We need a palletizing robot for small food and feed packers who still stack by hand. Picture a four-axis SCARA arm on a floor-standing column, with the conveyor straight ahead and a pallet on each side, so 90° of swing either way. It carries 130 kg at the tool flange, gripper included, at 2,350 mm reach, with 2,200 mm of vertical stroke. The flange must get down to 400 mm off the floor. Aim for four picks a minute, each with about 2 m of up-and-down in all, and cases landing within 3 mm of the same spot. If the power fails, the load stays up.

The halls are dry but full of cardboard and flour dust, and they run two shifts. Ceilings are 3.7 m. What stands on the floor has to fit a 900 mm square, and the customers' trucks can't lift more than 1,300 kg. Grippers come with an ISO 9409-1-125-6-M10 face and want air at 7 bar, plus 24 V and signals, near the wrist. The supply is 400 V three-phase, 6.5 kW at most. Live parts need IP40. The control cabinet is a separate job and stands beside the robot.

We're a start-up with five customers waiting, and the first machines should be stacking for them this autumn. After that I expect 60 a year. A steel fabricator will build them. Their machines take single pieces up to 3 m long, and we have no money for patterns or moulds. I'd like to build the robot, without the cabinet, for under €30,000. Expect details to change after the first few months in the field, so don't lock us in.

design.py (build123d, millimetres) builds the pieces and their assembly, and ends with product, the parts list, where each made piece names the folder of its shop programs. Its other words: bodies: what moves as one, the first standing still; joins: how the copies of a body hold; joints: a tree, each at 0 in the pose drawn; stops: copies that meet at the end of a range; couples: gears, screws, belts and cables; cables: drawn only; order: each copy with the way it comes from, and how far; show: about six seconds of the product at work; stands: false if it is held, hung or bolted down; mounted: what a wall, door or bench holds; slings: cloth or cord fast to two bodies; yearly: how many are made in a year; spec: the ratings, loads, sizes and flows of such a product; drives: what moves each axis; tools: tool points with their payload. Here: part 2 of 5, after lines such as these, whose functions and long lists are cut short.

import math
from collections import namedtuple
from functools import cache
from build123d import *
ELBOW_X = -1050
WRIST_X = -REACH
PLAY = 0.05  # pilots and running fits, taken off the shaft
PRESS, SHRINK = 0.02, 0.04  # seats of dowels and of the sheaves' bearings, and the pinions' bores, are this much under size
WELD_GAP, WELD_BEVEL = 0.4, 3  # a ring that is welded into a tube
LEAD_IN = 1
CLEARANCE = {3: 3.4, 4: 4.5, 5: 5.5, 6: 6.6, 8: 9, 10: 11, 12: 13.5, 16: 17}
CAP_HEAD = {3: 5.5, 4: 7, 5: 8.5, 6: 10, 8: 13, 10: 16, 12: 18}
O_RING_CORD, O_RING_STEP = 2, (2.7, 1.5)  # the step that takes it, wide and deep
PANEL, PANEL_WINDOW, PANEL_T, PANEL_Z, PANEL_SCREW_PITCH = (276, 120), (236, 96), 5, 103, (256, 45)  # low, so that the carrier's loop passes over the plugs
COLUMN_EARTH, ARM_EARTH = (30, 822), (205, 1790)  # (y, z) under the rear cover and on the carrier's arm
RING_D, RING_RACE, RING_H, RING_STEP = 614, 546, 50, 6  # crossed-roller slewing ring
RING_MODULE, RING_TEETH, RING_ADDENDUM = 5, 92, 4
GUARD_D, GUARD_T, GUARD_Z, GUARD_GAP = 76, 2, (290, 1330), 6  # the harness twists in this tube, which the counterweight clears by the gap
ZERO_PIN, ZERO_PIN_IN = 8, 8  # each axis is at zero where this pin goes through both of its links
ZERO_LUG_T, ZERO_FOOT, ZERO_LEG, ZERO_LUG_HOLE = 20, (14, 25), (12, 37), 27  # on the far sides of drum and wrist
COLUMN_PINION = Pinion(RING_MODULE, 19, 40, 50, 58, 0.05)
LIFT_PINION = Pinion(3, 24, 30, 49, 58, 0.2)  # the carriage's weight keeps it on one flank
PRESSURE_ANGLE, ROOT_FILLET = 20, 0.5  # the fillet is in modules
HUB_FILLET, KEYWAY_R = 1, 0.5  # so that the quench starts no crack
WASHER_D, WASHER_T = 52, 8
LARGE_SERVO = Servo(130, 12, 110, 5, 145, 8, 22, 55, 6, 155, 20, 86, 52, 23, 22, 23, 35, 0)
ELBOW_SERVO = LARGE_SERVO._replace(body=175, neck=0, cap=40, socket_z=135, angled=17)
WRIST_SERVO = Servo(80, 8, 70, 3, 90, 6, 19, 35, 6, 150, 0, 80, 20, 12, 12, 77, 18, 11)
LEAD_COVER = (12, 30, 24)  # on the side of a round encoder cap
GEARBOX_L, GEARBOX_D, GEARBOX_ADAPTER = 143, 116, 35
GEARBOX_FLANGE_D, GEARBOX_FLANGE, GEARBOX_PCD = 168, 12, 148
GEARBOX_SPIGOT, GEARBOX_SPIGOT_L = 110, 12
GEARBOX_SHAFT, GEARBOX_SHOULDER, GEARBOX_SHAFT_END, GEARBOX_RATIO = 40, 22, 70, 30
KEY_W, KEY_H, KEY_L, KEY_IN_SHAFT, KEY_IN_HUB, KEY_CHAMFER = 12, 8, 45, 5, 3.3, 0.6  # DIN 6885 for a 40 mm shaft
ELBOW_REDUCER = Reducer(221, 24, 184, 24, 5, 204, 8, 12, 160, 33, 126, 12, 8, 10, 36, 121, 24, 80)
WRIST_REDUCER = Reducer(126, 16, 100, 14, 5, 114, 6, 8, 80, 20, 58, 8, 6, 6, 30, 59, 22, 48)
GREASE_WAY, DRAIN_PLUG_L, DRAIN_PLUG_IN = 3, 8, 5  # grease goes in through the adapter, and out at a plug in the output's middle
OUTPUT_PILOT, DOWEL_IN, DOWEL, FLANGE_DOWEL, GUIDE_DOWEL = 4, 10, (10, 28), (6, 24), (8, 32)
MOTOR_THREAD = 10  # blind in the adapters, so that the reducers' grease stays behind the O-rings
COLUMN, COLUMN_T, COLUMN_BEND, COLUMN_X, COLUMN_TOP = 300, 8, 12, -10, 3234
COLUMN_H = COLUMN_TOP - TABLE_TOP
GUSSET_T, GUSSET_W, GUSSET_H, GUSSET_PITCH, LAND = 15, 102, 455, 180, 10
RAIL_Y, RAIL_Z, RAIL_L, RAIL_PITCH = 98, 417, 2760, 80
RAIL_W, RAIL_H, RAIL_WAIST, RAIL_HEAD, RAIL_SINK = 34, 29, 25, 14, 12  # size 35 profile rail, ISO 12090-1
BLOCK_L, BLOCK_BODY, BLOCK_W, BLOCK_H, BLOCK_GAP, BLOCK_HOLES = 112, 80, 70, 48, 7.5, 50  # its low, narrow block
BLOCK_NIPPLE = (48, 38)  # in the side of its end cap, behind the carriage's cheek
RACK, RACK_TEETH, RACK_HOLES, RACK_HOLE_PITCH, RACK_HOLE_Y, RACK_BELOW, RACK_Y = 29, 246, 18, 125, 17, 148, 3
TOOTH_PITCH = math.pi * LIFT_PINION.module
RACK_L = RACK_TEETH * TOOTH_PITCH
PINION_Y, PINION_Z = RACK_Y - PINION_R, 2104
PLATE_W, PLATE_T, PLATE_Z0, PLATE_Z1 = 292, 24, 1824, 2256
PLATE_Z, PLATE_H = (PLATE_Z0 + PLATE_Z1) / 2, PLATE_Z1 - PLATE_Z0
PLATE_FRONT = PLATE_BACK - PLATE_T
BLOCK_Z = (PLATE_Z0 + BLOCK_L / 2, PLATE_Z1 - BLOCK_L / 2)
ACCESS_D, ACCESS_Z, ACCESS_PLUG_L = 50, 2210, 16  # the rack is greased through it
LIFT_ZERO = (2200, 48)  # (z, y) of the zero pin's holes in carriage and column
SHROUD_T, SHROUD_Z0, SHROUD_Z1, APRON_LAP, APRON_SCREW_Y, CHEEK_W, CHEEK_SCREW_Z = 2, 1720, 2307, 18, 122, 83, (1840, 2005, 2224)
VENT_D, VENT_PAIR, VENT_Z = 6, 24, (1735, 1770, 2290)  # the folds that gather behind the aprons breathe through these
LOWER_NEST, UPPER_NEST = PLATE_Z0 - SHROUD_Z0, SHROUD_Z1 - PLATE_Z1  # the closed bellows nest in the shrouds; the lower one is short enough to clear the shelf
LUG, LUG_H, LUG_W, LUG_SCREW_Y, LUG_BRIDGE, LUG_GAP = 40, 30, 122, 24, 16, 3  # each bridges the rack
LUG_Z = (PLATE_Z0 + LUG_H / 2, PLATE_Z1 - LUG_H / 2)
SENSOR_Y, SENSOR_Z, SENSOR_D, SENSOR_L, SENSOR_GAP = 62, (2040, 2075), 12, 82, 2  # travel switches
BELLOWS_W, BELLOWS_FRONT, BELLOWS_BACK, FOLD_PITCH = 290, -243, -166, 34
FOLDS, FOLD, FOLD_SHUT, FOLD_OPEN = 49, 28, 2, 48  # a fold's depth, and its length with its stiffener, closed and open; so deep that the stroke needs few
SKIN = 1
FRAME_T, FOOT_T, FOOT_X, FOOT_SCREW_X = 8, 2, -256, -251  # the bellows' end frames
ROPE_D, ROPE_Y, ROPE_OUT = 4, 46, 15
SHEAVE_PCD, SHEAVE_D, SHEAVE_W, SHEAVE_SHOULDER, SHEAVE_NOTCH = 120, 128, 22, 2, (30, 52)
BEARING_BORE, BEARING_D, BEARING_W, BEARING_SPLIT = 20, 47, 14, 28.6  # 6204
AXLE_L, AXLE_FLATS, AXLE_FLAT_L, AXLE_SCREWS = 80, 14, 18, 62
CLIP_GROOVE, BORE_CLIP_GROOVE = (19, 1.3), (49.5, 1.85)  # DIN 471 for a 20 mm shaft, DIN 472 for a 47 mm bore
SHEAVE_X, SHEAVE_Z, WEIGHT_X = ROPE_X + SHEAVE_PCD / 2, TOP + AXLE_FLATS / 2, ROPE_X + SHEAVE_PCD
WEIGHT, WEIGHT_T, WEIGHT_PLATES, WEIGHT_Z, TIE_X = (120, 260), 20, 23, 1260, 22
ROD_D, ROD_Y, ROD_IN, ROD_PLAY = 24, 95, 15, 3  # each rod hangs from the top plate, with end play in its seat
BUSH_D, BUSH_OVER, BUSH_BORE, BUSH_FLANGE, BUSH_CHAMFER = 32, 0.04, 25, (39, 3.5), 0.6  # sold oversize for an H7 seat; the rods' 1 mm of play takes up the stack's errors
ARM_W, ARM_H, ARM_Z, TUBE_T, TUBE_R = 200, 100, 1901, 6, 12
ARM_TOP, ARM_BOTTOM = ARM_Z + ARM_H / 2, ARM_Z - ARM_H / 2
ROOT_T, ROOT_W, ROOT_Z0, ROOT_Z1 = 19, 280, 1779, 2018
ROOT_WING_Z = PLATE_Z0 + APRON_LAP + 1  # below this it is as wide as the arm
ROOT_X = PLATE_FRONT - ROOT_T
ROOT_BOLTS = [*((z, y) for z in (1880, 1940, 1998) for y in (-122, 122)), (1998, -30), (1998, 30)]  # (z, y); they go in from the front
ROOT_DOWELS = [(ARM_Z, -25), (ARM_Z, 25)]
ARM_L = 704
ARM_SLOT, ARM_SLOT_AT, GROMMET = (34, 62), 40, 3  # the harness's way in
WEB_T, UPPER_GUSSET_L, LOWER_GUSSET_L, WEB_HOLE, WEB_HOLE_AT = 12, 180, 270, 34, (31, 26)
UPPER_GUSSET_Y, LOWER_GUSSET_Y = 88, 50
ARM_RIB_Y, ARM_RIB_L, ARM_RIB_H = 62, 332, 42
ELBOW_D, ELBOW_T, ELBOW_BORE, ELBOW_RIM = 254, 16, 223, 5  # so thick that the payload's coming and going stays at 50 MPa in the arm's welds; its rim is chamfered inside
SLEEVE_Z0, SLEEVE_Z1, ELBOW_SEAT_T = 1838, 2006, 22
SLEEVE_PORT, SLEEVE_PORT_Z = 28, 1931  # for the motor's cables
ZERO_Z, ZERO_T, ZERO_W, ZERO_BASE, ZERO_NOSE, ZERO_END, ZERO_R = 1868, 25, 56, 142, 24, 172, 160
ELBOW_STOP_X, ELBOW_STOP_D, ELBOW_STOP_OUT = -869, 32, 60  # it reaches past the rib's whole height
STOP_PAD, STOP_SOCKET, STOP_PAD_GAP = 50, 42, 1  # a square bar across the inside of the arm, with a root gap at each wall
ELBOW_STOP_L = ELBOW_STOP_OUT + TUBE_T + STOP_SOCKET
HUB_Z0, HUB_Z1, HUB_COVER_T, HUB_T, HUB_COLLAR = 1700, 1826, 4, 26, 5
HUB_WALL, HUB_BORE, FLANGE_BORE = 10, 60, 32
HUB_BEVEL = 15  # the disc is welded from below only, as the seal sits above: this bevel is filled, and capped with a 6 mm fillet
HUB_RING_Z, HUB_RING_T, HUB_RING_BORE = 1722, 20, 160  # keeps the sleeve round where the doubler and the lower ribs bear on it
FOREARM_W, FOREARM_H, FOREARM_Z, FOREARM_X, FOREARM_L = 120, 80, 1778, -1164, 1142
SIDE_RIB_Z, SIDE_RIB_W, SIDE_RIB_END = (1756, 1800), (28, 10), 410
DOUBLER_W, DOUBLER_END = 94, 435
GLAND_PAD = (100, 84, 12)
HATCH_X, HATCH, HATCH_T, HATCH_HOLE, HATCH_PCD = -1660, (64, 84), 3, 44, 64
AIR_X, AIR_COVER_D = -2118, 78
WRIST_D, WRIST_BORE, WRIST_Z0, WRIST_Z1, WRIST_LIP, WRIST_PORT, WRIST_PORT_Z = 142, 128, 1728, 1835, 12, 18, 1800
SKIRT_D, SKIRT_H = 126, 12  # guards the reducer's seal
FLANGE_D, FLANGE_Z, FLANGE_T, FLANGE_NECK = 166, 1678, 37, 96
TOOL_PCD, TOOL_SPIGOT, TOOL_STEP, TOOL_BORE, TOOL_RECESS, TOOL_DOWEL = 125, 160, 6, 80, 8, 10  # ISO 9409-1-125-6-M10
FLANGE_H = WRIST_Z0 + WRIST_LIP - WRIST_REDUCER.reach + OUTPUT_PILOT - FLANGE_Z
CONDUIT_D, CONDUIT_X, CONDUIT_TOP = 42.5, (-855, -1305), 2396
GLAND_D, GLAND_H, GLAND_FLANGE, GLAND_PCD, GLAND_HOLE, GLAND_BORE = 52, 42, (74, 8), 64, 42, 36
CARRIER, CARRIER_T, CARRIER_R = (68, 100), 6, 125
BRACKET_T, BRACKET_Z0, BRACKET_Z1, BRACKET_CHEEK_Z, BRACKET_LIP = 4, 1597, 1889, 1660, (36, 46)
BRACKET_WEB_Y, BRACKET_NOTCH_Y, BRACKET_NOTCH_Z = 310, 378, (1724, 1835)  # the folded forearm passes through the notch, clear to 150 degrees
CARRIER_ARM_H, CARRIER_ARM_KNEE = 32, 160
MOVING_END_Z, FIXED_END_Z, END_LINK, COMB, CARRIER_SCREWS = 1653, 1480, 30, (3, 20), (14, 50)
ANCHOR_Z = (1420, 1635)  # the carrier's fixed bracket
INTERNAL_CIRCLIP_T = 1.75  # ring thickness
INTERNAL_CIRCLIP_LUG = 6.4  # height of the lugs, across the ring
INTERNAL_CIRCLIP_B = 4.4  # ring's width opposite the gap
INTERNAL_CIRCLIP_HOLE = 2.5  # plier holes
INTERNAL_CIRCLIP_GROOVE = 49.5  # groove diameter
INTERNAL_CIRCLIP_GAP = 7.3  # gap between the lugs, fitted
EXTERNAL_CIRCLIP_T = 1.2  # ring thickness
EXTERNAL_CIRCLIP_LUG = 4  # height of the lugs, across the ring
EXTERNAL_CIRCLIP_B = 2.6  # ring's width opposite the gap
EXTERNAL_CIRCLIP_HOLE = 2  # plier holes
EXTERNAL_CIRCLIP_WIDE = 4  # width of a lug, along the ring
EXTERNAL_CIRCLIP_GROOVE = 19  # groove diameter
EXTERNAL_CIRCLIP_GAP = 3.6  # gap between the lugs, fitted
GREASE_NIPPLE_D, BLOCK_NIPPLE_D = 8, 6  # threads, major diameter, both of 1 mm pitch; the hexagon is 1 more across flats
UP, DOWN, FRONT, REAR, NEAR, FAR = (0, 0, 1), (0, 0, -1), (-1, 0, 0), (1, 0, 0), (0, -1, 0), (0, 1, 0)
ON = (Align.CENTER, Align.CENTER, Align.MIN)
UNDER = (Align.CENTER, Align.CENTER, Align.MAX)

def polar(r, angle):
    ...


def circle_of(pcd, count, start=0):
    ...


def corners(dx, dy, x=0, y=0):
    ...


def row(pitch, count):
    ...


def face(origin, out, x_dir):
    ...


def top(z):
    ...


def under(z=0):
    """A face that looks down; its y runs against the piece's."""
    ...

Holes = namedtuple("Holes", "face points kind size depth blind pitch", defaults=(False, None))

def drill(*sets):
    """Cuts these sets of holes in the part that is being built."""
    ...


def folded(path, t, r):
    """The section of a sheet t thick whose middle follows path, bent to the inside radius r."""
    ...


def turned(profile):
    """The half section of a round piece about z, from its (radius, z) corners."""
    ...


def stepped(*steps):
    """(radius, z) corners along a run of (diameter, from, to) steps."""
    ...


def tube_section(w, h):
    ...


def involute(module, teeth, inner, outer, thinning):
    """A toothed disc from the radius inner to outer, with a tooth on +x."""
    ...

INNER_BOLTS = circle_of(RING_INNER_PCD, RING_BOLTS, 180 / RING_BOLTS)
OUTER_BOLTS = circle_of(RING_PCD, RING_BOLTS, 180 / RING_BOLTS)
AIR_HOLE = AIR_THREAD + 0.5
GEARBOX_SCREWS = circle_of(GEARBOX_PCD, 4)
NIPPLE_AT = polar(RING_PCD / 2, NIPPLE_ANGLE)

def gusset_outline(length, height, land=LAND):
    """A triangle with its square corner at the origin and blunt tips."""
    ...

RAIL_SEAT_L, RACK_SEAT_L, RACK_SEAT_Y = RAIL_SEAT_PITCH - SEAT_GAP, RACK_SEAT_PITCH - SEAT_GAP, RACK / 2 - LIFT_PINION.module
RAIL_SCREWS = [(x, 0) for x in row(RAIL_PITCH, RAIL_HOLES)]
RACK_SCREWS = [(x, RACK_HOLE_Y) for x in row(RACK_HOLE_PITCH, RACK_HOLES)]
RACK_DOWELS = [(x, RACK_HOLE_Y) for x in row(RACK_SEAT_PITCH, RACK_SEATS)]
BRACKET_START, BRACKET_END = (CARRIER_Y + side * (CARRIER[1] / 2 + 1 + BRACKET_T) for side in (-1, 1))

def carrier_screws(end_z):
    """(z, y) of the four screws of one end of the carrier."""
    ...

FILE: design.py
@cache
def make_carrier_anchor():
    """Holds the carrier's fixed end; its web lies on x = 0 and it stands out along y from the column's side."""
    t, (z0, z1), side = BRACKET_T, ANCHOR_Z, Plane.XZ.offset(-COLUMN / 2)
    with BuildPart() as anchor:
        extrude(side * folded([(-t / 2, z0), (-t / 2, z1), (CARRIER[0], z1)], t, t), BRACKET_END - COLUMN / 2, dir=FAR)
        extrude(side * folded([(-t / 2, z0), (-t / 2, z0 - 3 * t), (CARRIER[0], z0 - 3 * t)], t, t), BRACKET_START - COLUMN / 2, dir=FAR)
        drill(Holes(face((-t, 0, 0), FRONT, UP), carrier_screws(FIXED_END_Z), "plain", CLEARANCE[6], t))
    return anchor.part


# ================================================================ pinions
def pinion(size):
    """Shrunk onto the gearbox's shaft, where friction alone holds 780 N m or more; the key clocks it."""
    m, z = size.module, size.teeth
    root = m * (z / 2 - 1.25)
    with BuildPart() as gear:
        with BuildSketch() as teeth:
            add(involute(m, z, root, m * (z / 2 + 1), size.backlash))
            fillet([v for v in teeth.vertices() if math.hypot(v.X, v.Y) < root + PLAY], ROOT_FILLET * m)
        extrude(amount=size.width, dir=UP)
        Cylinder(size.hub / 2, size.length, align=ON)
        fillet([e for e in gear.edges().filter_by_position(Axis.Z, size.width, size.width) if e.is_closed], HUB_FILLET)
        Hole((GEARBOX_SHAFT - SHRINK) / 2)
        chamfer(gear.faces().sort_by(Axis.Z)[-1].edges(), LEAD_IN)
        with BuildSketch():
            RectangleRounded(GEARBOX_SHAFT / 2 + KEY_IN_HUB, KEY_W, KEYWAY_R, align=(Align.MIN, Align.CENTER))
        extrude(amount=size.length, mode=Mode.SUBTRACT)
    return gear.part


@cache
def make_column_pinion():
    return pinion(COLUMN_PINION)


@cache
def make_lift_pinion():
    return pinion(LIFT_PINION)


PINION_WASHER_HOLES = [Holes(top(WASHER_T), [(0, 0)], "countersink", 10, WASHER_T)]


@cache
def make_pinion_washer():
    with BuildPart() as washer:
        Cylinder(WASHER_D / 2, WASHER_T, align=ON)
        chamfer(washer.faces().sort_by(Axis.Z)[-1].edges(), LEAD_IN)
        drill(*PINION_WASHER_HOLES)
    return washer.part


# ================================================================ counterweight
ROD_L = COLUMN_H + ROD_IN
GUIDE_ROD_HOLES = [Holes(top(ROD_L), [(0, 0)], "tap", 8, 16, True)]


@cache
def make_guide_rod():
    with BuildPart() as rod:
        Cylinder(ROD_D / 2, ROD_L, align=ON)
        drill(*GUIDE_ROD_HOLES)
    return rod.part


def weight_outline():
    with BuildSketch() as outline:
        RectangleRounded(*WEIGHT, LAND)
        with Locations((-TIE_X, 0), (TIE_X, 0)):
            Circle(CLEARANCE[16] / 2, mode=Mode.SUBTRACT)
        with Locations((-WEIGHT_X, 0)):
            Circle(GUARD_D / 2 + GUARD_GAP, mode=Mode.SUBTRACT)
    return outline.sketch


@cache
def make_weight_plate():
    with BuildPart() as plate:
        extrude(weight_outline(), WEIGHT_T)
        with Locations((0, -ROD_Y), (0, ROD_Y)):
            Hole(ROD_D / 2 + 2)
    return plate.part


WEIGHT_YOKE_HOLES = [Holes(top(WEIGHT_T), [(0, -ROD_Y), (0, ROD_Y)], "ream", BUSH_D, WEIGHT_T), Holes(top(WEIGHT_T), [(0, -ROPE_Y), (0, ROPE_Y)], "tap", 8, WEIGHT_T)]


@cache
def make_weight_yoke():
    with BuildPart() as yoke:
        extrude(weight_outline(), WEIGHT_T)
        drill(*WEIGHT_YOKE_HOLES)
    return yoke.part


SHEAVE_BACK = -BEARING_W / 2 - SHEAVE_SHOULDER
SHEAVE_SEAT_D, SHEAVE_LIP_D = BEARING_D - PRESS, BEARING_D - 5


@cache
def make_sheave():
    """Rope and bearing have their middle on z = 0; the bearing lies between a shoulder and a circlip."""
    with BuildPart() as sheave:
        with Locations(top(SHEAVE_BACK)):
            Cylinder(SHEAVE_D / 2, SHEAVE_W, align=ON)
        with Locations(top(SHEAVE_BACK + SHEAVE_W)):
            CounterBoreHole(SHEAVE_LIP_D / 2, SHEAVE_SEAT_D / 2, SHEAVE_W - SHEAVE_SHOULDER)
        chamfer(sheave.faces().sort_by(Axis.Z)[-1].inner_wires()[0].edges(), LEAD_IN / 2)
        chamfer(sheave.faces().sort_by(Axis.Z)[0].inner_wires()[0].edges(), LEAD_IN / 2)
        with BuildSketch(Plane.XZ):
            with Locations(((SHEAVE_PCD - ROPE_D) / 2, 0)):
                SlotOverall(SHEAVE_W, ROPE_D + 1, align=(Align.MIN, Align.CENTER))
            with Locations((SHEAVE_LIP_D / 2, BEARING_W / 2)):
                Rectangle((BORE_CLIP_GROOVE[0] - SHEAVE_LIP_D) / 2, BORE_CLIP_GROOVE[1], align=Align.MIN)
        revolve(axis=Axis.Z, mode=Mode.SUBTRACT)
    return sheave.part


CLIP_AT = (BEARING_W + CLIP_GROOVE[1]) / 2
SHEAVE_AXLE_HOLES = [Holes(Plane.YZ.offset(AXLE_FLATS / 2), [(0, z) for z in row(AXLE_SCREWS, 2)], "plain", CLEARANCE[8], AXLE_FLATS)]


@cache
def make_sheave_axle():
    with BuildPart() as axle:
        Cylinder(BEARING_BORE / 2, AXLE_L)
        chamfer(axle.edges().filter_by(GeomType.CIRCLE), LEAD_IN)
        with BuildSketch(Plane.XZ):
            with Locations((CLIP_GROOVE[0] / 2, -CLIP_AT), (CLIP_GROOVE[0] / 2, CLIP_AT)):
                Rectangle(1, CLIP_GROOVE[1], align=(Align.MIN, Align.CENTER))
        revolve(axis=Axis.Z, mode=Mode.SUBTRACT)
        with Locations(*((x, 0, z) for x, z in corners(AXLE_FLATS + LAND, AXLE_L - AXLE_FLAT_L))):
            Box(LAND, BEARING_BORE, AXLE_FLAT_L, mode=Mode.SUBTRACT)
        drill(*SHEAVE_AXLE_HOLES)
    return axle.part


# ================================================================ carriage: its flat pieces have x upward, from the plate's middle
def on_plate(points):
    return [(z - PLATE_Z, y) for z, y in points]


BLOCK_POINTS = on_plate((z, y) for z in BLOCK_Z for y in (-RAIL_Y, RAIL_Y))
BLOCK_SCREWS = [p for at in BLOCK_POINTS for p in corners(BLOCK_HOLES, BLOCK_HOLES, *at)]
BLOCK_DOWELS = on_plate((z, RAIL_Y + (BLOCK_W + GUIDE_DOWEL[0]) / 2) for z in BLOCK_Z)  # the far blocks are set against them
LUG_SCREWS = on_plate((z, y) for z in LUG_Z for y in (-LUG_SCREW_Y, LUG_SCREW_Y))
LIFT_AT = on_plate([(PINION_Z, PINION_Y)])[0]
SENSOR_POINTS = on_plate((z, SENSOR_Y) for z in SENSOR_Z)
APRON_SCREWS = [(-APRON_LAP / 2, y) for y in (-APRON_SCREW_Y, APRON_SCREW_Y)]
FRAME_SCREWS = [(FRAME_T / 2, y) for y in row(APRON_SCREW_Y, 3)]
LOWER_FRAME_SCREWS = FRAME_SCREWS[::2]
CHEEK_SCREWS = on_plate((z, 0) for z in CHEEK_SCREW_Z)
PLATE_FRONT_HOLES = [Holes(top(PLATE_T), BLOCK_SCREWS, "counterbore", 8, PLATE_T),
                     Holes(top(PLATE_T), [(LIFT_AT[0] + x, LIFT_AT[1] + y) for x, y in GEARBOX_SCREWS], "tap", 10, PLATE_T),
                     Holes(top(PLATE_T), LUG_SCREWS, "counterbore", 12, PLATE_T), Holes(top(PLATE_T), SENSOR_POINTS, "tap", SENSOR_D, PLATE_T, pitch=1),
                     Holes(top(PLATE_T), [(end * (PLATE_H / 2 + x), y) for end in (-1, 1) for x, y in APRON_SCREWS], "tap", 4, 10, True),
                     Holes(top(PLATE_T), on_plate(ROOT_BOLTS), "tap", 12, PLATE_T), Holes(top(PLATE_T), on_plate(ROOT_DOWELS), "ream", DOWEL[0] + PRESS, PLATE_T),
                     Holes(top(PLATE_T), BLOCK_DOWELS, "ream", GUIDE_DOWEL[0] - PRESS, PLATE_T), Holes(top(PLATE_T), on_plate([LIFT_ZERO]), "ream", ZERO_PIN, PLATE_T)]
PLATE_EDGE_HOLES = [Holes(face((0, side * PLATE_W / 2, PLATE_T / 2), (0, side, 0), REAR), CHEEK_SCREWS, "tap", 5, 12, True) for side in (-1, 1)]


@cache
def make_carriage_plate():
    with BuildPart() as plate:
        Box(PLATE_H, PLATE_W, PLATE_T, align=ON)
        with Locations((*LIFT_AT, PLATE_T)):
            CounterSinkHole(GEARBOX_SPIGOT / 2, GEARBOX_SPIGOT / 2 + LEAD_IN, counter_sink_angle=90)
        with Locations((ACCESS_Z - PLATE_Z, 0)):
            Hole(ACCESS_D / 2)
        drill(*PLATE_FRONT_HOLES, *PLATE_EDGE_HOLES)
    return plate.part


@cache
def make_carriage_cheek():
    with BuildPart() as cheek:
        with BuildSketch():
            with Locations((SHROUD_Z0 - PLATE_Z, -PLATE_T / 2 - SHROUD_T)):
                RectangleRounded(SHROUD_Z1 - SHROUD_Z0, CHEEK_W, 2, align=Align.MIN)
            with Locations(*CHEEK_SCREWS):
                Circle(CLEARANCE[5] / 2, mode=Mode.SUBTRACT)
        extrude(amount=SHROUD_T)
    return cheek.part


def apron_outline(nest, screws, vent_rows):
    """An apron carries a bellows' frame; x = 0 at the plate's end. It has vents before each rail, and a pair in the middle of its outermost row."""
    vents = [(x, y + dy) for x in vent_rows for y in (-RAIL_Y, RAIL_Y) for dy in row(BLOCK_HOLES, 2)] + [(max(vent_rows), y) for y in row(VENT_PAIR, 2)]
    with BuildSketch() as outline:
        with Locations((-APRON_LAP, 0)):
            Rectangle(APRON_LAP + nest, PLATE_W, align=(Align.MIN, Align.CENTER))
        with Locations(*APRON_SCREWS, *screws):
            Circle(CLEARANCE[4] / 2, mode=Mode.SUBTRACT)
        with Locations(*vents):
            Circle(VENT_D / 2, mode=Mode.SUBTRACT)
    return outline.sketch


@cache
def make_carriage_apron():
    with BuildPart() as apron:
        extrude(apron_outline(UPPER_NEST, FRAME_SCREWS, [VENT_Z[-1] - PLATE_Z1]), SHROUD_T)
    return apron.part


@cache
def make_lower_apron():
    """Notched round the root plate's lower end."""
    with BuildPart() as apron:
        with BuildSketch():
            add(apron_outline(LOWER_NEST, LOWER_FRAME_SCREWS, [PLATE_Z0 - z for z in VENT_Z[:-1]]))
            RectangleRounded(2 * (PLATE_Z0 - ROOT_Z0 + 1), ARM_W + 2, 2, mode=Mode.SUBTRACT)
        extrude(amount=SHROUD_T)
    return apron.part


LUG_NOTCH_Y, LUG_NOTCH_W = RACK_Y + RACK_SEAT_Y, RACK + 2 * LUG_GAP
CARRIAGE_LUG_HOLES = [Holes(under(), [(0, LUG_SCREW_Y)], "tap", 12, 18, True), Holes(under(), [(0, -LUG_SCREW_Y)], "tap", 12, LUG_BRIDGE),
                      Holes(Plane.YZ.offset(LUG_H / 2), [(-ROPE_Y, ROPE_OUT), (ROPE_Y, ROPE_OUT)], "plain", CLEARANCE[8], LUG_H)]


@cache
def make_carriage_lug():
    """One at each end of the plate meets a buffer; the upper one also takes both ropes."""
    with BuildPart() as lug:
        Box(LUG_H, LUG_W, LUG, align=ON)
        with Locations((0, LUG_NOTCH_Y, LUG_BRIDGE)):
            Box(LUG_H, LUG_NOTCH_W, LUG, align=ON, mode=Mode.SUBTRACT)
        drill(*CARRIAGE_LUG_HOLES)
    return lug.part


# ================================================================ fixed arm
KEY_WAYS = [(x, y) for x, y in BLOCK_SCREWS if x < 0 and abs(y) > RAIL_Y]  # a key reaches the lower blocks' outer screws through them
ROOT_PLATE_HOLES = [Holes(top(ROOT_T), on_plate(ROOT_BOLTS), "counterbore", 12, ROOT_T), Holes(top(ROOT_T), KEY_WAYS, "plain", CLEARANCE[8], ROOT_T),
                    Holes(top(ROOT_T), on_plate(ROOT_DOWELS), "ream", DOWEL[0] - PRESS, ROOT_T)]


@cache
def make_root_plate():
    with BuildPart() as plate:
        with BuildSketch():
            with Locations((ROOT_Z1 - PLATE_Z, 0)):
                Rectangle(ROOT_Z1 - ROOT_WING_Z, ROOT_W, align=(Align.MAX, Align.CENTER))
                Rectangle(ROOT_Z1 - ROOT_Z0, ARM_W, align=(Align.MAX, Align.CENTER))
        extrude(amount=ROOT_T)
        drill(*ROOT_PLATE_HOLES)
    return plate.part


GLAND_SCREWS = circle_of(GLAND_PCD, 4, 45)
ARM_CONDUIT = CONDUIT_X[0] - ROOT_X
ARM_TUBE_HOLES = [Holes(top(ARM_H / 2), [(ARM_CONDUIT, 0)], "plain", GLAND_HOLE, TUBE_T),
                  Holes(top(ARM_H / 2), [(ARM_CONDUIT + x, y) for x, y in GLAND_SCREWS], "tap", 4, TUBE_T),
                  Holes(under(-ARM_H / 2), [(ELBOW_STOP_X - ROOT_X, 0)], "plain", ELBOW_STOP_D + WELD_GAP, TUBE_T)]


@cache
def make_arm_tube():
    """From its root at x = 0 along -x, coped to the elbow's sleeve."""
    with BuildPart() as tube:
        extrude(Plane.YZ * tube_section(ARM_W, ARM_H), ARM_L, dir=FRONT)
        with Locations((ELBOW_X - ROOT_X, 0)):
            Hole(ELBOW_D / 2)
        with BuildSketch(Plane.XZ.offset(-ARM_W / 2)):
            with Locations((-ARM_SLOT_AT, 0)):
                SlotOverall(ARM_SLOT[1], ARM_SLOT[0], rotation=90)
        extrude(amount=TUBE_T, mode=Mode.SUBTRACT)
        drill(*ARM_TUBE_HOLES)
    return tube.part


def holed_gusset(length, height):
    with BuildPart() as gusset:
        extrude(gusset_outline(length, height, LAND / 2), WEB_T)
        with Locations(WEB_HOLE_AT):
            Hole(WEB_HOLE / 2)
    return gusset.part


@cache
def make_upper_gusset():
    return holed_gusset(UPPER_GUSSET_L, ROOT_Z1 - ARM_TOP)


@cache
def make_lower_gusset():
    return holed_gusset(LOWER_GUSSET_L, ARM_BOTTOM - ROOT_Z0)


@cache
def make_arm_rib():
    with BuildPart() as rib:
        extrude(gusset_outline(ARM_RIB_L, ARM_RIB_H), WEB_T)
    return rib.part


ELBOW_SEAT_TOP = SLEEVE_Z0 + ELBOW_SEAT_T
ELBOW_MOTOR_Z = ELBOW_SEAT_TOP + ELBOW_REDUCER.flange + ELBOW_REDUCER.adapter
WRIST_MOTOR_Z = WRIST_Z0 + WRIST_LIP + WRIST_REDUCER.flange + WRIST_REDUCER.adapter


def cable_ports(d, wall, servo, z, port):
    """Two radial holes in a housing's wall, below the motor's sockets."""
    angle = math.degrees(math.asin(servo.socket_y / ((d - wall) / 2)))
    return [Holes(face((*polar(d / 2, a), z), (*polar(1, a), 0), UP), [(0, 0)], "plain", port, wall + 2) for a in (-angle, angle)]


ELBOW_SLEEVE_HOLES = cable_ports(ELBOW_D, ELBOW_T, ELBOW_SERVO, SLEEVE_PORT_Z - SLEEVE_Z0, SLEEVE_PORT)


@cache
def make_elbow_sleeve():
    with BuildPart() as sleeve:
        Cylinder(ELBOW_D / 2, SLEEVE_Z1 - SLEEVE_Z0, align=ON)
        Hole(ELBOW_BORE / 2)
        chamfer(sleeve.faces().sort_by(Axis.Z)[-1].inner_wires()[0].edges(), ELBOW_RIM)
        drill(*ELBOW_SLEEVE_HOLES)
    return sleeve.part


def case_screws(reducer):
    return circle_of(reducer.pcd, reducer.screws, 180 / reducer.screws)


def output_screws(reducer):
    return circle_of(reducer.out_pcd, reducer.out_screws, 180 / reducer.out_screws)


def output_dowel(reducer):
    return [(reducer.out_pcd / 2, 0)]


def motor_screws(servo):
    return circle_of(servo.pcd, 4, 45)


ELBOW_SEAT_HOLES = [Holes(top(ELBOW_SEAT_T), case_screws(ELBOW_REDUCER), "tap", ELBOW_REDUCER.screw, ELBOW_SEAT_T)]


@cache
def make_elbow_seat():
    with BuildPart() as seat:
        Cylinder((ELBOW_BORE - WELD_GAP) / 2, ELBOW_SEAT_T, align=ON)
        chamfer(seat.edges().filter_by(GeomType.CIRCLE), WELD_BEVEL)
        with Locations(top(ELBOW_SEAT_T)):
            CounterSinkHole(ELBOW_REDUCER.spigot / 2, ELBOW_REDUCER.spigot / 2 + LEAD_IN, counter_sink_angle=90)
        drill(*ELBOW_SEAT_HOLES)
    return seat.part


ZERO_BLOCK_HOLES = [Holes(top(ZERO_T), [(-ZERO_R, 0)], "ream", ZERO_PIN, ZERO_T)]


@cache
def make_zero_block():
    """A pin through it and into the forearm sets the elbow's zero; drawn about the elbow's axis."""
    with BuildPart() as block:
        with BuildSketch():
            Rectangle(ZERO_BASE, ZERO_W, align=(Align.MAX, Align.CENTER))
            RectangleRounded(ZERO_END, ZERO_NOSE, 4, align=(Align.MAX, Align.CENTER))
            Circle(ELBOW_D / 2, mode=Mode.SUBTRACT)
        extrude(amount=ZERO_T)
        drill(*ZERO_BLOCK_HOLES)
    return block.part


ELBOW_STOP_HOLES = [Holes(top(ELBOW_STOP_L), [(0, 0)], "tap", 6, 14, True)]
STOP_PAD_HOLES = [Holes(top(STOP_PAD), [(0, 0)], "countersink", 6, STOP_PAD - STOP_SOCKET)]
STOP_PAD_L = ARM_W - 2 * (TUBE_T + STOP_PAD_GAP)
STOP_PAD_CHAMFER = TUBE_R - TUBE_T  # clears the tube's inside corners


@cache
def make_elbow_stop():
    with BuildPart() as pin:
        Cylinder((ELBOW_STOP_D - PLAY) / 2, ELBOW_STOP_L, align=ON)
        chamfer(pin.edges().filter_by(GeomType.CIRCLE), LEAD_IN)
        drill(*ELBOW_STOP_HOLES)
    return pin.part


@cache
def make_stop_pad():
    """Welded from the arm's open end to its floor and, in front and on top, to both its sides. The pin's screw is reached through the conduit's hole."""
    with BuildPart() as pad:
        Box(STOP_PAD, STOP_PAD_L, STOP_PAD, align=ON)
        chamfer(pad.edges().filter_by(Axis.X).group_by(Axis.Z)[0], STOP_PAD_CHAMFER)
        Cylinder(ELBOW_STOP_D / 2, STOP_SOCKET, align=ON, mode=Mode.SUBTRACT)
        drill(*STOP_PAD_HOLES)
    return pad.part


CARRIER_ARM_HOLES = [Holes(top(WEB_T), [ARM_EARTH], "tap", 5, WEB_T)]


@cache
def make_carrier_arm():
    """Lapped on the root plate, it reaches out to the carrier's bracket; x outward, y upward."""
    y0, y1, z0, z1 = LOWER_GUSSET_Y + WEB_T / 2, BRACKET_NOTCH_Y - BRACKET_T, BRACKET_NOTCH_Z[0], ROOT_Z0 + CARRIER_ARM_H
    with BuildPart() as arm:
        with BuildSketch():
            Polygon((y0, ROOT_Z0), (CARRIER_ARM_KNEE, ROOT_Z0), (y1, z0), (y1, z1), (y0, z1), align=None)
        extrude(amount=WEB_T)
        drill(*CARRIER_ARM_HOLES)
    return arm.part


@cache
def make_carrier_bracket():
    """Holds the carrier's moving end; the back of its web lies on x = 0. The harness leaves over its inner cheek, below the forearm."""
    t, (low, high), y0, y1, (z0, z1) = BRACKET_T, BRACKET_LIP, BRACKET_START, BRACKET_END, BRACKET_NOTCH_Z
    relief, shoulder = BRACKET_CHEEK_Z + 2 * t, BRACKET_Z1 - 4 * t
    with BuildPart() as bracket:
        extrude(top(BRACKET_Z0) * folded([(high, y0 + t / 2), (-t / 2, y0 + t / 2), (-t / 2, y1 - t / 2), (high, y1 - t / 2)], t, t), BRACKET_CHEEK_Z - BRACKET_Z0, dir=UP)
        with BuildSketch(Plane.XZ):
            Polygon((low, BRACKET_Z0), (high, BRACKET_Z0), (high, BRACKET_CHEEK_Z), align=None)
        extrude(amount=-y1, mode=Mode.SUBTRACT)
        with BuildSketch(Plane.YZ):
            Polygon((BRACKET_WEB_Y, relief), (y0 + 2 * t, relief), (y0 + 2 * t, BRACKET_CHEEK_Z), (y1 - 2 * t, BRACKET_CHEEK_Z), (y1 - 2 * t, z0), (BRACKET_NOTCH_Y, z0), (BRACKET_NOTCH_Y, z1),
                    (y1, z1), (y1, shoulder), (y0 - 2 * t, shoulder), (BRACKET_WEB_Y, z1), align=None)
        extrude(amount=-t)
        extrude(Plane.XZ.offset(-y0) * folded([(-t / 2, shoulder), (-t / 2, BRACKET_Z1 - t / 2), (low, BRACKET_Z1 - t / 2)], t, t), y1 - y0, dir=FAR)
        drill(Holes(face((-t, 0, 0), FRONT, UP), carrier_screws(MOVING_END_Z), "plain", CLEARANCE[6], t))
    return bracket.part


def adapter_holes(reducer, servo):
    return [Holes(top(reducer.adapter), case_screws(reducer), "plain", CLEARANCE[reducer.screw], reducer.adapter),
            Holes(top(reducer.adapter), motor_screws(servo), "tap", servo.screw, MOTOR_THREAD, True),
            Holes(top(reducer.adapter), [(0, reducer.nipple_r)], "plain", GREASE_WAY, reducer.adapter - reducer.above),
            Holes(top(reducer.adapter), [(0, reducer.nipple_r)], "tap", GREASE_NIPPLE_D, 8, True, 1)]


def motor_adapter(reducer, servo):
    """Centres the motor on the reducer; an O-ring's step leads into each of its two bores."""
    (wide, deep), t, floor = O_RING_STEP, reducer.adapter, reducer.above + 1
    with BuildPart() as adapter:
        revolve(turned(stepped((reducer.d, 0, t), (servo.spigot + 2 * wide, t, t - deep), (servo.spigot, t - deep, floor), (reducer.spigot, floor, deep), (reducer.spigot + 2 * wide, deep, 0))), Axis.Z)
        drill(*adapter_holes(reducer, servo))
    return adapter.part


@cache
def make_elbow_adapter():
    return motor_adapter(ELBOW_REDUCER, ELBOW_SERVO)


@cache
def make_wrist_adapter():
    return motor_adapter(WRIST_REDUCER, WRIST_SERVO)


# ================================================================ forearm and wrist
HUB_INSIDE = ELBOW_D - 2 * HUB_WALL
HUB_COVER_SCREWS = circle_of(ELBOW_D - HUB_WALL, 4, 45)
HUB_SLEEVE_HOLES = [Holes(under(), HUB_COVER_SCREWS, "tap", 4, 10, True)]
HUB_DISC_HOLES = [Holes(top(HUB_T - OUTPUT_PILOT), output_screws(ELBOW_REDUCER), "plain", CLEARANCE[ELBOW_REDUCER.out_screw], HUB_T - OUTPUT_PILOT),
                  Holes(top(HUB_T - OUTPUT_PILOT), output_dowel(ELBOW_REDUCER), "ream", ELBOW_REDUCER.dowel - PRESS, HUB_T - OUTPUT_PILOT)]
HUB_COVER_HOLES = [Holes(top(HUB_COVER_T), HUB_COVER_SCREWS, "countersink", 4, HUB_COVER_T)]


@cache
def make_hub_sleeve():
    with BuildPart() as sleeve:
        Cylinder(ELBOW_D / 2, HUB_Z1 - HUB_Z0, align=ON)
        Hole(HUB_INSIDE / 2)
        drill(*HUB_SLEEVE_HOLES)
    return sleeve.part


@cache
def make_hub_disc():
    with BuildPart() as disc:
        Cylinder((HUB_INSIDE - WELD_GAP) / 2, HUB_T, align=ON)
        with Locations(top(HUB_T)):
            CounterBoreHole(HUB_BORE / 2, ELBOW_REDUCER.output / 2, OUTPUT_PILOT)
        ends = disc.faces().filter_by(Axis.Z).sort_by(Axis.Z)
        chamfer([*ends[0].inner_wires()[0].edges(), *ends[-1].edges()], LEAD_IN)
        chamfer(disc.faces().filter_by(Axis.Z).sort_by(Axis.Z)[0].outer_wire().edges(), HUB_BEVEL)
        drill(*HUB_DISC_HOLES)
    return disc.part


@cache
def make_hub_ring():
    return make_ring(HUB_INSIDE - WELD_GAP, HUB_RING_BORE, HUB_RING_T)


@cache
def make_hub_cover():
    with BuildPart() as cover:
        Cylinder(ELBOW_D / 2, HUB_COVER_T, align=ON)
        drill(*HUB_COVER_HOLES)
    return cover.part


HATCH_SCREWS = circle_of(HATCH_PCD, 4, 45)
FOREARM_EARTH_Y = -15  # on the floor under the hatch
FOREARM_TUBE_HOLES = [Holes(top(FOREARM_H / 2), [(CONDUIT_X[1] - FOREARM_X, 0)], "plain", GLAND_HOLE, TUBE_T),
                      Holes(top(FOREARM_H / 2), [(x - FOREARM_X, 0) for x in (HATCH_X, AIR_X)], "plain", HATCH_HOLE, TUBE_T),
                      Holes(under(-FOREARM_H / 2), [(AIR_X - FOREARM_X, 0)], "plain", HATCH_HOLE, TUBE_T),
                      Holes(top(FOREARM_H / 2), [(at - FOREARM_X + x, y) for at in (HATCH_X, AIR_X) for x, y in HATCH_SCREWS], "tap", 4, TUBE_T),
                      Holes(under(-FOREARM_H / 2), [(AIR_X - FOREARM_X + x, y) for x, y in HATCH_SCREWS], "tap", 4, TUBE_T),
                      Holes(under(-FOREARM_H / 2), [(HATCH_X - FOREARM_X, -FOREARM_EARTH_Y)], "tap", 5, TUBE_T),
                      Holes(top(FOREARM_H / 2), [(ELBOW_X - ZERO_R - FOREARM_X, 0)], "ream", ZERO_PIN, TUBE_T)]

@cache
def make_forearm_tube():
    """From its root at x = 0 along -x, coped at both ends."""
    with BuildPart() as tube:
        extrude(Plane.YZ * tube_section(FOREARM_W, FOREARM_H), FOREARM_L, dir=FRONT)
        for x, d in ((ELBOW_X, ELBOW_D), (WRIST_X, WRIST_D)):
            with Locations((x - FOREARM_X, 0)):
                Hole(d / 2)
        drill(*FOREARM_TUBE_HOLES)
    return tube.part


@cache
def make_side_rib():
    """Drawn about the elbow's axis, on the far side of the forearm."""
    y = FOREARM_W / 2
    with BuildPart() as rib:
        with BuildSketch():
            Polygon((-SIDE_RIB_END, y), (0, y), (0, y + SIDE_RIB_W[0]), (-ELBOW_D / 2, y + SIDE_RIB_W[0]), (-SIDE_RIB_END, y + SIDE_RIB_W[1]), align=None)
            Circle(ELBOW_D / 2, mode=Mode.SUBTRACT)
        extrude(amount=WEB_T / 2, both=True)
    return rib.part


@cache
def make_forearm_doubler():
    with BuildPart() as doubler:
        with BuildSketch():
            RectangleRounded(DOUBLER_END, DOUBLER_W, LAND, align=(Align.MAX, Align.CENTER))
            Circle(ELBOW_D / 2, mode=Mode.SUBTRACT)
        extrude(amount=WEB_T)
    return doubler.part


GLAND_PAD_HOLES = [Holes(top(GLAND_PAD[2]), GLAND_SCREWS, "tap", 4, GLAND_PAD[2])]


@cache
def make_gland_pad():
    with BuildPart() as pad:
        with BuildSketch():
            RectangleRounded(*GLAND_PAD[:2], 3)
            Circle(GLAND_HOLE / 2, mode=Mode.SUBTRACT)
        extrude(amount=GLAND_PAD[2])
        drill(*GLAND_PAD_HOLES)
    return pad.part


@cache
def make_hatch():
    with BuildPart() as hatch:
        with BuildSketch():
            RectangleRounded(*HATCH, 4)
            with Locations(*HATCH_SCREWS):
                Circle(CLEARANCE[4] / 2, mode=Mode.SUBTRACT)
        extrude(amount=HATCH_T)
    return hatch.part


AIR_COVER_HOLES = [Holes(top(PANEL_T), HATCH_SCREWS, "countersink", 4, PANEL_T)]


@cache
def make_air_cover():
    with BuildPart() as cover:
        Cylinder(AIR_COVER_D / 2, PANEL_T, align=ON)
        Hole(AIR_HOLE / 2)
        drill(*AIR_COVER_HOLES)
    return cover.part


WRIST_H = WRIST_Z1 - WRIST_Z0
WRIST_SEAT_HOLES = [Holes(under(-SKIRT_H), case_screws(WRIST_REDUCER), "tap", WRIST_REDUCER.screw, SKIRT_H + WRIST_LIP)]
WRIST_PORTS = cable_ports(WRIST_D, (WRIST_D - WRIST_BORE) / 2, WRIST_SERVO, WRIST_PORT_Z - WRIST_Z0, WRIST_PORT)


@cache
def make_wrist_housing():
    with BuildPart() as housing:
        Cylinder(WRIST_D / 2, WRIST_H, align=ON)
        Cylinder(SKIRT_D / 2, SKIRT_H, align=UNDER)
        with Locations(top(WRIST_H)):
            CounterBoreHole(WRIST_REDUCER.spigot / 2, WRIST_BORE / 2, WRIST_H - WRIST_LIP)
        rims = housing.faces().filter_by(Axis.Z).sort_by(Axis.Z)
        chamfer([*rims[-1].edges(), *rims[-2].inner_wires()[0].edges()], LEAD_IN)
        drill(*WRIST_SEAT_HOLES, *WRIST_PORTS)
    return housing.part


TOOL_FACE_HOLES = [Holes(under(), circle_of(TOOL_PCD, 6, 30), "tap", 10, 18, True), Holes(under(), [(TOOL_PCD / 2, 0)], "ream", TOOL_DOWEL, 12, True),
                   Holes(under(TOOL_RECESS), output_screws(WRIST_REDUCER), "counterbore", WRIST_REDUCER.out_screw, FLANGE_H - TOOL_RECESS),
                   Holes(under(TOOL_RECESS), output_dowel(WRIST_REDUCER), "ream", WRIST_REDUCER.dowel - PRESS, FLANGE_H - TOOL_RECESS)]
FLANGE_ZERO_HOLE = Holes(face((0, FLANGE_D / 2, WRIST_Z0 - ZERO_LUG_HOLE - FLANGE_Z), FAR, UP), [(0, 0)], "ream", ZERO_PIN, ZERO_PIN_IN, True)


@cache
def make_tool_flange():
    floor = FLANGE_H - OUTPUT_PILOT
    with BuildPart() as flange:
        revolve(turned(stepped((TOOL_SPIGOT, 0, TOOL_STEP), (FLANGE_D, TOOL_STEP, FLANGE_T), (FLANGE_NECK, FLANGE_T, FLANGE_H),
                               (WRIST_REDUCER.output, FLANGE_H, floor), (FLANGE_BORE, floor, TOOL_RECESS), (TOOL_BORE, TOOL_RECESS, 0))), Axis.Z)
        ends = flange.faces().filter_by(Axis.Z).sort_by(Axis.Z)
        chamfer([*ends[0].edges(), *ends[-1].edges()], LEAD_IN)
        drill(*TOOL_FACE_HOLES, FLANGE_ZERO_HOLE)
    return flange.part


# ================================================================ bought: drives. Each has its mounting face on z = 0 and its output toward -z
def servo_room(servo):
    """Inside a servo: bore, and the heights where the stator's room begins, the rear bearing wall begins, and the brake's room begins and ends."""
    end = servo.body + servo.neck
    return servo.frame * 0.8, servo.flange + 8, end - 44, end - 34, end


def servo_outline(servo):
    """The square frame, fluted at its corners for the screws."""
    with BuildSketch() as outline:
        Rectangle(servo.frame, servo.frame)
        with Locations(*corners(servo.frame, servo.frame)):
            flute = servo.frame - math.sqrt(2) * servo.pcd / 2 + CAP_HEAD[servo.screw] + 2
            RectangleRounded(flute, flute, CAP_HEAD[servo.screw] / 2 + 1, mode=Mode.SUBTRACT)
        fillet([v for v in outline.vertices() if max(abs(v.X), abs(v.Y)) > servo.frame / 2 - 0.1], servo.frame / 32)
    return outline.sketch


def sockets_of(servo):
    return [face((servo.frame / 2 + servo.angled, y, servo.socket_z), *((DOWN, REAR) if servo.angled else (REAR, UP))) for y in (-servo.socket_y, servo.socket_y)]


@cache
def make_servo_case(servo):
    bore, front, wall, brake, end = servo_room(servo)
    with BuildPart() as case:
        with BuildSketch():
            RectangleRounded(servo.frame, servo.frame, servo.frame / 9)
            with Locations(*motor_screws(servo)):
                Circle(CLEARANCE[servo.screw] / 2, mode=Mode.SUBTRACT)
        extrude(amount=servo.flange)
        extrude(servo_outline(servo), servo.body)
        Cylinder(servo.frame * 0.46, end, align=ON)
        Cylinder((servo.spigot - PLAY) / 2, servo.spigot_l, align=UNDER)
        with Locations(*sockets_of(servo)):
            Cylinder(servo.socket / 2, servo.plug / 3, align=ON)
            if servo.angled:
                Cylinder(servo.socket / 2 + 1, servo.socket, align=UNDER)
                Box(servo.angled, servo.socket, servo.socket, align=(Align.MAX, Align.CENTER, Align.MAX))
        revolve(turned([(0, -servo.spigot_l), *stepped((servo.shaft + 3, -servo.spigot_l, front), (bore, front, wall), (servo.shaft + 3, wall, brake), (bore, brake, end)), (0, end)]), Axis.Z, mode=Mode.SUBTRACT)
    return case.part


@cache
def make_servo_stator(servo):
    bore, front, wall, _, _ = servo_room(servo)
    with BuildPart() as stator:
        with BuildSketch(top(front + 4)):
            Circle(bore / 2)
            Circle(bore * 0.3 + 0.5, mode=Mode.SUBTRACT)
            with PolarLocations(bore * 0.39, 12):
                SlotOverall(bore * 0.13, bore * 0.09, mode=Mode.SUBTRACT)
        extrude(amount=wall - front - 8)
    return stator.part


def shaft_key(servo):
    """The section of a motor's shaft with its fitted key."""
    with BuildSketch() as section:
        Circle(servo.shaft / 2)
        Rectangle(servo.shaft / 2 + 2.5, servo.key, align=(Align.MIN, Align.CENTER))
    return section.sketch


@cache
def make_servo_rotor(servo):
    bore, front, wall, _, end = servo_room(servo)
    journal, out = servo.shaft + 3 - PLAY, -servo.spigot_l
    with BuildPart() as rotor:
        revolve(turned([(0, -servo.shaft_l), *stepped((servo.shaft, -servo.shaft_l, out), (journal, out, front + PLAY), (bore * 0.6, front + PLAY, wall - PLAY), (journal, wall - PLAY, end + 8)), (0, end + 8)]), Axis.Z)
        extrude(top(2 - servo.shaft_l) * shaft_key(servo), servo.shaft_l / 2)
    return rotor.part


@cache
def make_servo_brake(servo):
    bore, _, _, start, end = servo_room(servo)
    with BuildPart() as brake:
        revolve(turned(stepped((bore, start, start + 20), (bore - 12, start + 20, end - 4), (servo.shaft + 4, end - 4, start))), Axis.Z)
    return brake.part


@cache
def make_servo_encoder(servo):
    """The encoder in its cap: round on the large motors, flush with the frame on the small one."""
    bore, _, _, _, end = servo_room(servo)
    with BuildPart() as cap:
        if servo.cap_d < servo.frame:
            with Locations(top(end)):
                Cylinder(bore / 2 + 3, 2, align=ON)
                Cylinder(servo.cap_d / 2, servo.cap, align=ON)
        else:
            extrude(top(end) * servo_outline(servo), servo.cap)
        chamfer(cap.faces().sort_by(Axis.Z)[-1].edges(), 2)
        if servo.cap_d < servo.frame:
            with Locations((servo.cap_d / 2, 0, end + servo.cap / 2)):
                Box(2 * LEAD_COVER[0], *LEAD_COVER[1:])
        with Locations(top(end)):
            Cylinder(servo.shaft / 2 + 2, 10, align=ON, mode=Mode.SUBTRACT)
    return cap.part


@cache
def make_plug(servo):
    with BuildPart() as plug:
        revolve(turned([(0, servo.plug / 3), *stepped((servo.socket, servo.plug / 3, 1), (servo.socket + 3, 1, servo.plug * 0.6), (servo.socket - 2, servo.plug * 0.6, servo.plug)), (0, servo.plug)]), Axis.Z)
    return plug.part


GEARBOX_NECK, GEARBOX_CARRIER, GEARBOX_SUN = 50, (96, 30, 78), 40
GEARBOX_TOP_HOLES = Holes(top(GEARBOX_L), motor_screws(LARGE_SERVO), "tap", LARGE_SERVO.screw, 16, True)


@cache
def make_gearbox_case():
    (d, z0, z1), s = GEARBOX_CARRIER, LARGE_SERVO
    with BuildPart() as case:
        revolve(turned(stepped((GEARBOX_SPIGOT - PLAY, -GEARBOX_SPIGOT_L, 0), (GEARBOX_FLANGE_D, 0, GEARBOX_FLANGE), (GEARBOX_D, GEARBOX_FLANGE, GEARBOX_L)) + [(0, GEARBOX_L), (0, -GEARBOX_SPIGOT_L)]), Axis.Z)
        with BuildSketch(top(GEARBOX_L)):
            RectangleRounded(s.frame, s.frame, s.frame / 9)
        extrude(amount=-GEARBOX_ADAPTER)
        floor = GEARBOX_L - s.spigot_l - 1
        revolve(turned([(0, -GEARBOX_SPIGOT_L), *stepped((GEARBOX_NECK, -GEARBOX_SPIGOT_L, z0), (d, z0, z1), (GEARBOX_SUN, z1, floor), (s.spigot, floor, GEARBOX_L)), (0, GEARBOX_L)]), Axis.Z, mode=Mode.SUBTRACT)
        drill(Holes(top(GEARBOX_FLANGE), GEARBOX_SCREWS, "plain", CLEARANCE[10], GEARBOX_FLANGE), GEARBOX_TOP_HOLES)
    return case.part


KEY_Z = -(GEARBOX_SHOULDER + GEARBOX_SHAFT_END) / 2
KEY_SEAT = face((GEARBOX_SHAFT / 2 - KEY_IN_SHAFT, 0, KEY_Z), REAR, UP)
SHAFT_END_HOLE = Holes(under(-GEARBOX_SHAFT_END), [(0, 0)], "tap", 10, 24, True)


@cache
def make_gearbox_output():
    d, z0, z1 = GEARBOX_CARRIER
    with BuildPart() as shaft:
        revolve(turned([(0, -GEARBOX_SHAFT_END), *stepped((GEARBOX_SHAFT, -GEARBOX_SHAFT_END, -GEARBOX_SHOULDER), (GEARBOX_NECK - PLAY, -GEARBOX_SHOULDER, z0 + PLAY), (d - 2, z0 + PLAY, z1 - PLAY)), (0, z1 - PLAY)]), Axis.Z)
        chamfer(shaft.faces().sort_by(Axis.Z)[0].edges(), LEAD_IN)
        with BuildSketch(KEY_SEAT):
            SlotOverall(KEY_L, KEY_W)
        extrude(amount=KEY_H, mode=Mode.SUBTRACT)
        drill(SHAFT_END_HOLE)
    return shaft.part


def input_hub(d, z0, z1, servo, motor_z):
    """A gear's input, bored and keyed for the shaft of the motor whose face lies at motor_z."""
    with BuildPart() as hub:
        with Locations(top(z0)):
            Cylinder((d - PLAY) / 2, z1 - z0, align=ON)
        extrude(top(z1) * shaft_key(servo), motor_z - servo.shaft_l - z1, mode=Mode.SUBTRACT)
    return hub.part


@cache
def make_gearbox_input():
    return input_hub(GEARBOX_SUN, GEARBOX_CARRIER[2], GEARBOX_L - 10, LARGE_SERVO, GEARBOX_L)


@cache
def make_key():
    with BuildPart() as key:
        with BuildSketch():
            SlotOverall(KEY_L, KEY_W)
        extrude(amount=KEY_H)
        chamfer(key.faces().filter_by(Axis.Z).edges(), KEY_CHAMFER)
    return key.part


@cache
def make_reducer_case(r):
    end, ring = r.flange + r.above, (r.spigot + r.output) / 2
    with BuildPart() as case:
        revolve(turned(stepped((r.spigot - PLAY, -r.below, 0), (r.d, 0, r.flange), (r.spigot - PLAY, r.flange, end), (r.output, end, r.flange), (ring, r.flange, 0), (r.output, 0, -r.below))), Axis.Z)
        drill(Holes(top(r.flange), case_screws(r), "plain", CLEARANCE[r.screw], r.flange))
    return case.part


def output_holes(r):
    return [Holes(under(-r.reach), output_screws(r), "tap", r.out_screw, 1.75 * r.out_screw, True), Holes(under(-r.reach), [(0, 0)], "tap", GREASE_NIPPLE_D, r.reach - r.below, pitch=1)]


@cache
def make_reducer_output(r):
    end, ring = r.flange + r.above - 2, (r.spigot + r.output) / 2
    with BuildPart() as output:
        revolve(turned([(0, -r.reach), *stepped((r.output - PLAY, -r.reach, PLAY), (ring - PLAY, PLAY, r.flange - PLAY), (r.output - PLAY, r.flange - PLAY, end), (r.sun + 1, end, -r.below)), (0, -r.below)]), Axis.Z)
        drill(*output_holes(r), Holes(under(-r.reach), output_dowel(r), "ream", r.dowel + PRESS, DOWEL_IN, True))
    return output.part


@cache
def make_reducer_input(r, servo):
    return input_hub(r.sun, PLAY - r.below, r.flange + r.above - 2, servo, r.flange + r.adapter)


# ================================================================ bought: bearings, guides and rack
def raceway(play):
    """The parting between the slewing ring's two rings, from below, round its row of crossed rollers."""
    r, z = (RING_RACE + play) / 2, (RING_H + RING_STEP) / 2
    return [(r, z - 10), (r + 10, z), (r, z + 10)]


@cache
def make_inner_ring():
    r, pitch_r = (RING_RACE - 2 * PLAY) / 2, RING_MODULE * RING_TEETH / 2
    with BuildPart() as ring:
        revolve(turned([(0, 0), (r, 0), *raceway(-2 * PLAY), (r, RING_H), (0, RING_H)]), Axis.Z)
        extrude(involute(RING_MODULE, RING_TEETH, pitch_r - RING_ADDENDUM, pitch_r + 1.25 * RING_MODULE, 0), RING_H, dir=UP, mode=Mode.SUBTRACT)
        drill(Holes(top(RING_H), INNER_BOLTS, "counterbore", 12, RING_H))
    return ring.part


OUTER_RING_HOLES = Holes(top(RING_H + RING_STEP), OUTER_BOLTS, "tap", 12, 24, True)


@cache
def make_outer_ring():
    z0, z1 = RING_STEP, RING_H + RING_STEP
    with BuildPart() as ring:
        revolve(turned([(RING_RACE / 2, z0), *raceway(0), (RING_RACE / 2, z1), (RING_D / 2, z1), (RING_D / 2, z0)]), Axis.Z)
        drill(OUTER_RING_HOLES, Holes(top(z1), [NIPPLE_AT], "plain", 5, RING_H / 2, True))
    return ring.part


def rail_section(play):
    w, n, h = RAIL_W / 2 + play, RAIL_WAIST / 2 + play, RAIL_H
    half = [(w, 0), (w, h * 0.45 + play), (n, h * 0.58 + play), (n, h * 0.68 - play), (w, h * 0.8 - play), (w, h + play)]
    with BuildSketch(Plane.YZ) as section:
        Polygon(*half, *((-y, z) for y, z in half[::-1]), align=None)
    return section.sketch


@cache
def make_rail():
    with BuildPart() as rail:
        extrude(rail_section(0), RAIL_L / 2, both=True)
        with Locations(top(RAIL_H)), Locations(*RAIL_SCREWS):
            CounterBoreHole(CLEARANCE[8] / 2, RAIL_HEAD / 2, RAIL_SINK, RAIL_H)
    return rail.part


BLOCK_TOP_HOLES = Holes(top(BLOCK_H), corners(BLOCK_HOLES, BLOCK_HOLES), "tap", 8, 12, True)
BLOCK_PORTS = [Holes(face((BLOCK_NIPPLE[0], side * (BLOCK_W / 2 - 1), BLOCK_NIPPLE[1]), (0, side, 0), REAR), [(0, 0)], "tap", BLOCK_NIPPLE_D, 8, True) for side in (-1, 1)]


@cache
def make_guide_block():
    with BuildPart() as block:
        with Locations(top(BLOCK_GAP)):
            Box(BLOCK_BODY, BLOCK_W, BLOCK_H - BLOCK_GAP, align=ON)
            Box(BLOCK_L, BLOCK_W - 2, BLOCK_H - BLOCK_GAP - 2, align=ON)
        extrude(rail_section(PLAY), BLOCK_L / 2, both=True, mode=Mode.SUBTRACT)
        drill(BLOCK_TOP_HOLES, *BLOCK_PORTS)
    return block.part


@cache
def make_rack():
    """Pitch line on y = 0, teeth toward -y; it ends in the middle of a gap."""
    m, slope = LIFT_PINION.module, math.tan(math.radians(PRESSURE_ANGLE))
    root, tip = TOOTH_PITCH / 4 + 1.25 * m * slope, TOOTH_PITCH / 4 - m * slope
    teeth = [p for x in row(TOOTH_PITCH, RACK_TEETH) for p in ((x - root, 1.25 * m), (x - tip, -m), (x + tip, -m), (x + root, 1.25 * m))]
    with BuildPart() as rack:
        with BuildSketch():
            Polygon((-RACK_L / 2, RACK - m), (-RACK_L / 2, 1.25 * m), *teeth, (RACK_L / 2, 1.25 * m), (RACK_L / 2, RACK - m), align=None)
        extrude(amount=RACK)
        drill(Holes(top(RACK), RACK_SCREWS, "counterbore", 8, RACK), Holes(top(RACK), RACK_DOWELS, "ream", GUIDE_DOWEL[0] + PRESS, RACK))
    return rack.part


@cache
def make_ring(d, bore, height):
    with BuildPart() as ring:
        Cylinder(d / 2, height, align=ON)
        Hole(bore / 2)
    return ring.part


@cache
def make_bush():
    d, t = BUSH_FLANGE
    with BuildPart() as bush:
        revolve(turned(stepped((BUSH_D + BUSH_OVER, t - WEIGHT_T, 0), (d, 0, t), (BUSH_BORE, t, t - WEIGHT_T))), Axis.Z)
        ends = bush.faces().filter_by(Axis.Z).sort_by(Axis.Z)
        chamfer([*ends[0].edges(), *ends[-1].edges()], BUSH_CHAMFER)
    return bush.part


def make_external_circlip_ring():
    inner = EXTERNAL_CIRCLIP_GROOVE / 2  # it sits on the groove's floor
    across = EXTERNAL_CIRCLIP_GAP / 2 + EXTERNAL_CIRCLIP_WIDE / 2  # from the middle to a plier hole
    with BuildPart() as ring:
        with BuildSketch() as flat:
            with Locations((0, 0.2 * EXTERNAL_CIRCLIP_B)):
                Circle(inner + 0.8 * EXTERNAL_CIRCLIP_B)  # off centre: the ring thins towards its lugs
            with Locations((-across, -0.6 * inner), (across, -0.6 * inner)):
                Rectangle(EXTERNAL_CIRCLIP_WIDE, inner + EXTERNAL_CIRCLIP_LUG, align=(Align.CENTER, Align.MAX))
            Circle(inner + EXTERNAL_CIRCLIP_LUG, mode=Mode.INTERSECT)
            Circle(inner, mode=Mode.SUBTRACT)
            Rectangle(EXTERNAL_CIRCLIP_GAP, inner + 2 * EXTERNAL_CIRCLIP_LUG, align=(Align.CENTER, Align.MAX), mode=Mode.SUBTRACT)
            fillet(flat.vertices(), 0.15 * EXTERNAL_CIRCLIP_B)
            down = math.sqrt((inner + EXTERNAL_CIRCLIP_LUG - EXTERNAL_CIRCLIP_HOLE) ** 2 - across**2)
            with Locations((-across, -down), (across, -down)):
                Circle(EXTERNAL_CIRCLIP_HOLE / 2, mode=Mode.SUBTRACT)  # for the pliers
        extrude(amount=EXTERNAL_CIRCLIP_T)
    return ring.part


def make_internal_circlip_ring():
    outer = INTERNAL_CIRCLIP_GROOVE / 2  # it presses on the groove's floor
    reach, across = outer - INTERNAL_CIRCLIP_LUG + INTERNAL_CIRCLIP_HOLE, INTERNAL_CIRCLIP_GAP / 2 + INTERNAL_CIRCLIP_HOLE  # a plier hole from the middle of the ring, and of the gap
    turn = math.asin(across / reach)
    with BuildPart() as ring:
        with BuildSketch() as flat:
            Circle(outer + INTERNAL_CIRCLIP_B)
            with Locations((0, -0.2 * INTERNAL_CIRCLIP_B)):
                Circle(outer - 0.8 * INTERNAL_CIRCLIP_B, mode=Mode.SUBTRACT)  # off centre: the ring thins towards its lugs
            with Locations(Location((0, 0, 0), (0, 0, math.degrees(turn)))):
                with Locations((-INTERNAL_CIRCLIP_GAP / 4, -outer)):
                    Rectangle(2 * INTERNAL_CIRCLIP_HOLE + INTERNAL_CIRCLIP_GAP / 2, 2 * INTERNAL_CIRCLIP_LUG)
            mirror(about=Plane.YZ)
            Circle(outer, mode=Mode.INTERSECT)
            Rectangle(INTERNAL_CIRCLIP_GAP, 2 * outer, align=(Align.CENTER, Align.MAX), mode=Mode.SUBTRACT)
            fillet(flat.vertices(), 0.2 * INTERNAL_CIRCLIP_B)
            with Locations(*[(side * across, -reach * math.cos(turn)) for side in (-1, 1)]):
                Circle(INTERNAL_CIRCLIP_HOLE / 2, mode=Mode.SUBTRACT)  # for the pliers
        extrude(amount=INTERNAL_CIRCLIP_T)
    return ring.part


# ================================================================ bought: bellows, carrier, seals and fittings
def way_cover(outer, inner, z=0, front=BELLOWS_FRONT):
    """A U round the rails, open toward the column; outer and inner: how far its two edges lie inside the bellows' crests."""
    half = [(BELLOWS_BACK, BELLOWS_W / 2 - inner), (BELLOWS_FRONT + inner, BELLOWS_W / 2 - inner), (BELLOWS_BACK, BELLOWS_W / 2 - outer), (front + outer, BELLOWS_W / 2 - outer)]
    a, b, c, d = half
    return Face(Wire.make_polygon([(x, y, z) for x, y in (a, b, (b[0], -b[1]), (a[0], -a[1]), (c[0], -c[1]), (d[0], -d[1]), d, c)]))


def frame_holes(screws):
    return Holes(face((PLATE_FRONT, 0, 0), FRONT, UP), screws, "tap", 4, 10, True)


def make_bellows_frame(screws):
    with BuildPart() as end:
        extrude(way_cover(0, FOLD + SKIN, 0, PLATE_FRONT), FRAME_T, dir=UP)
        drill(frame_holes(screws))
    return end.part
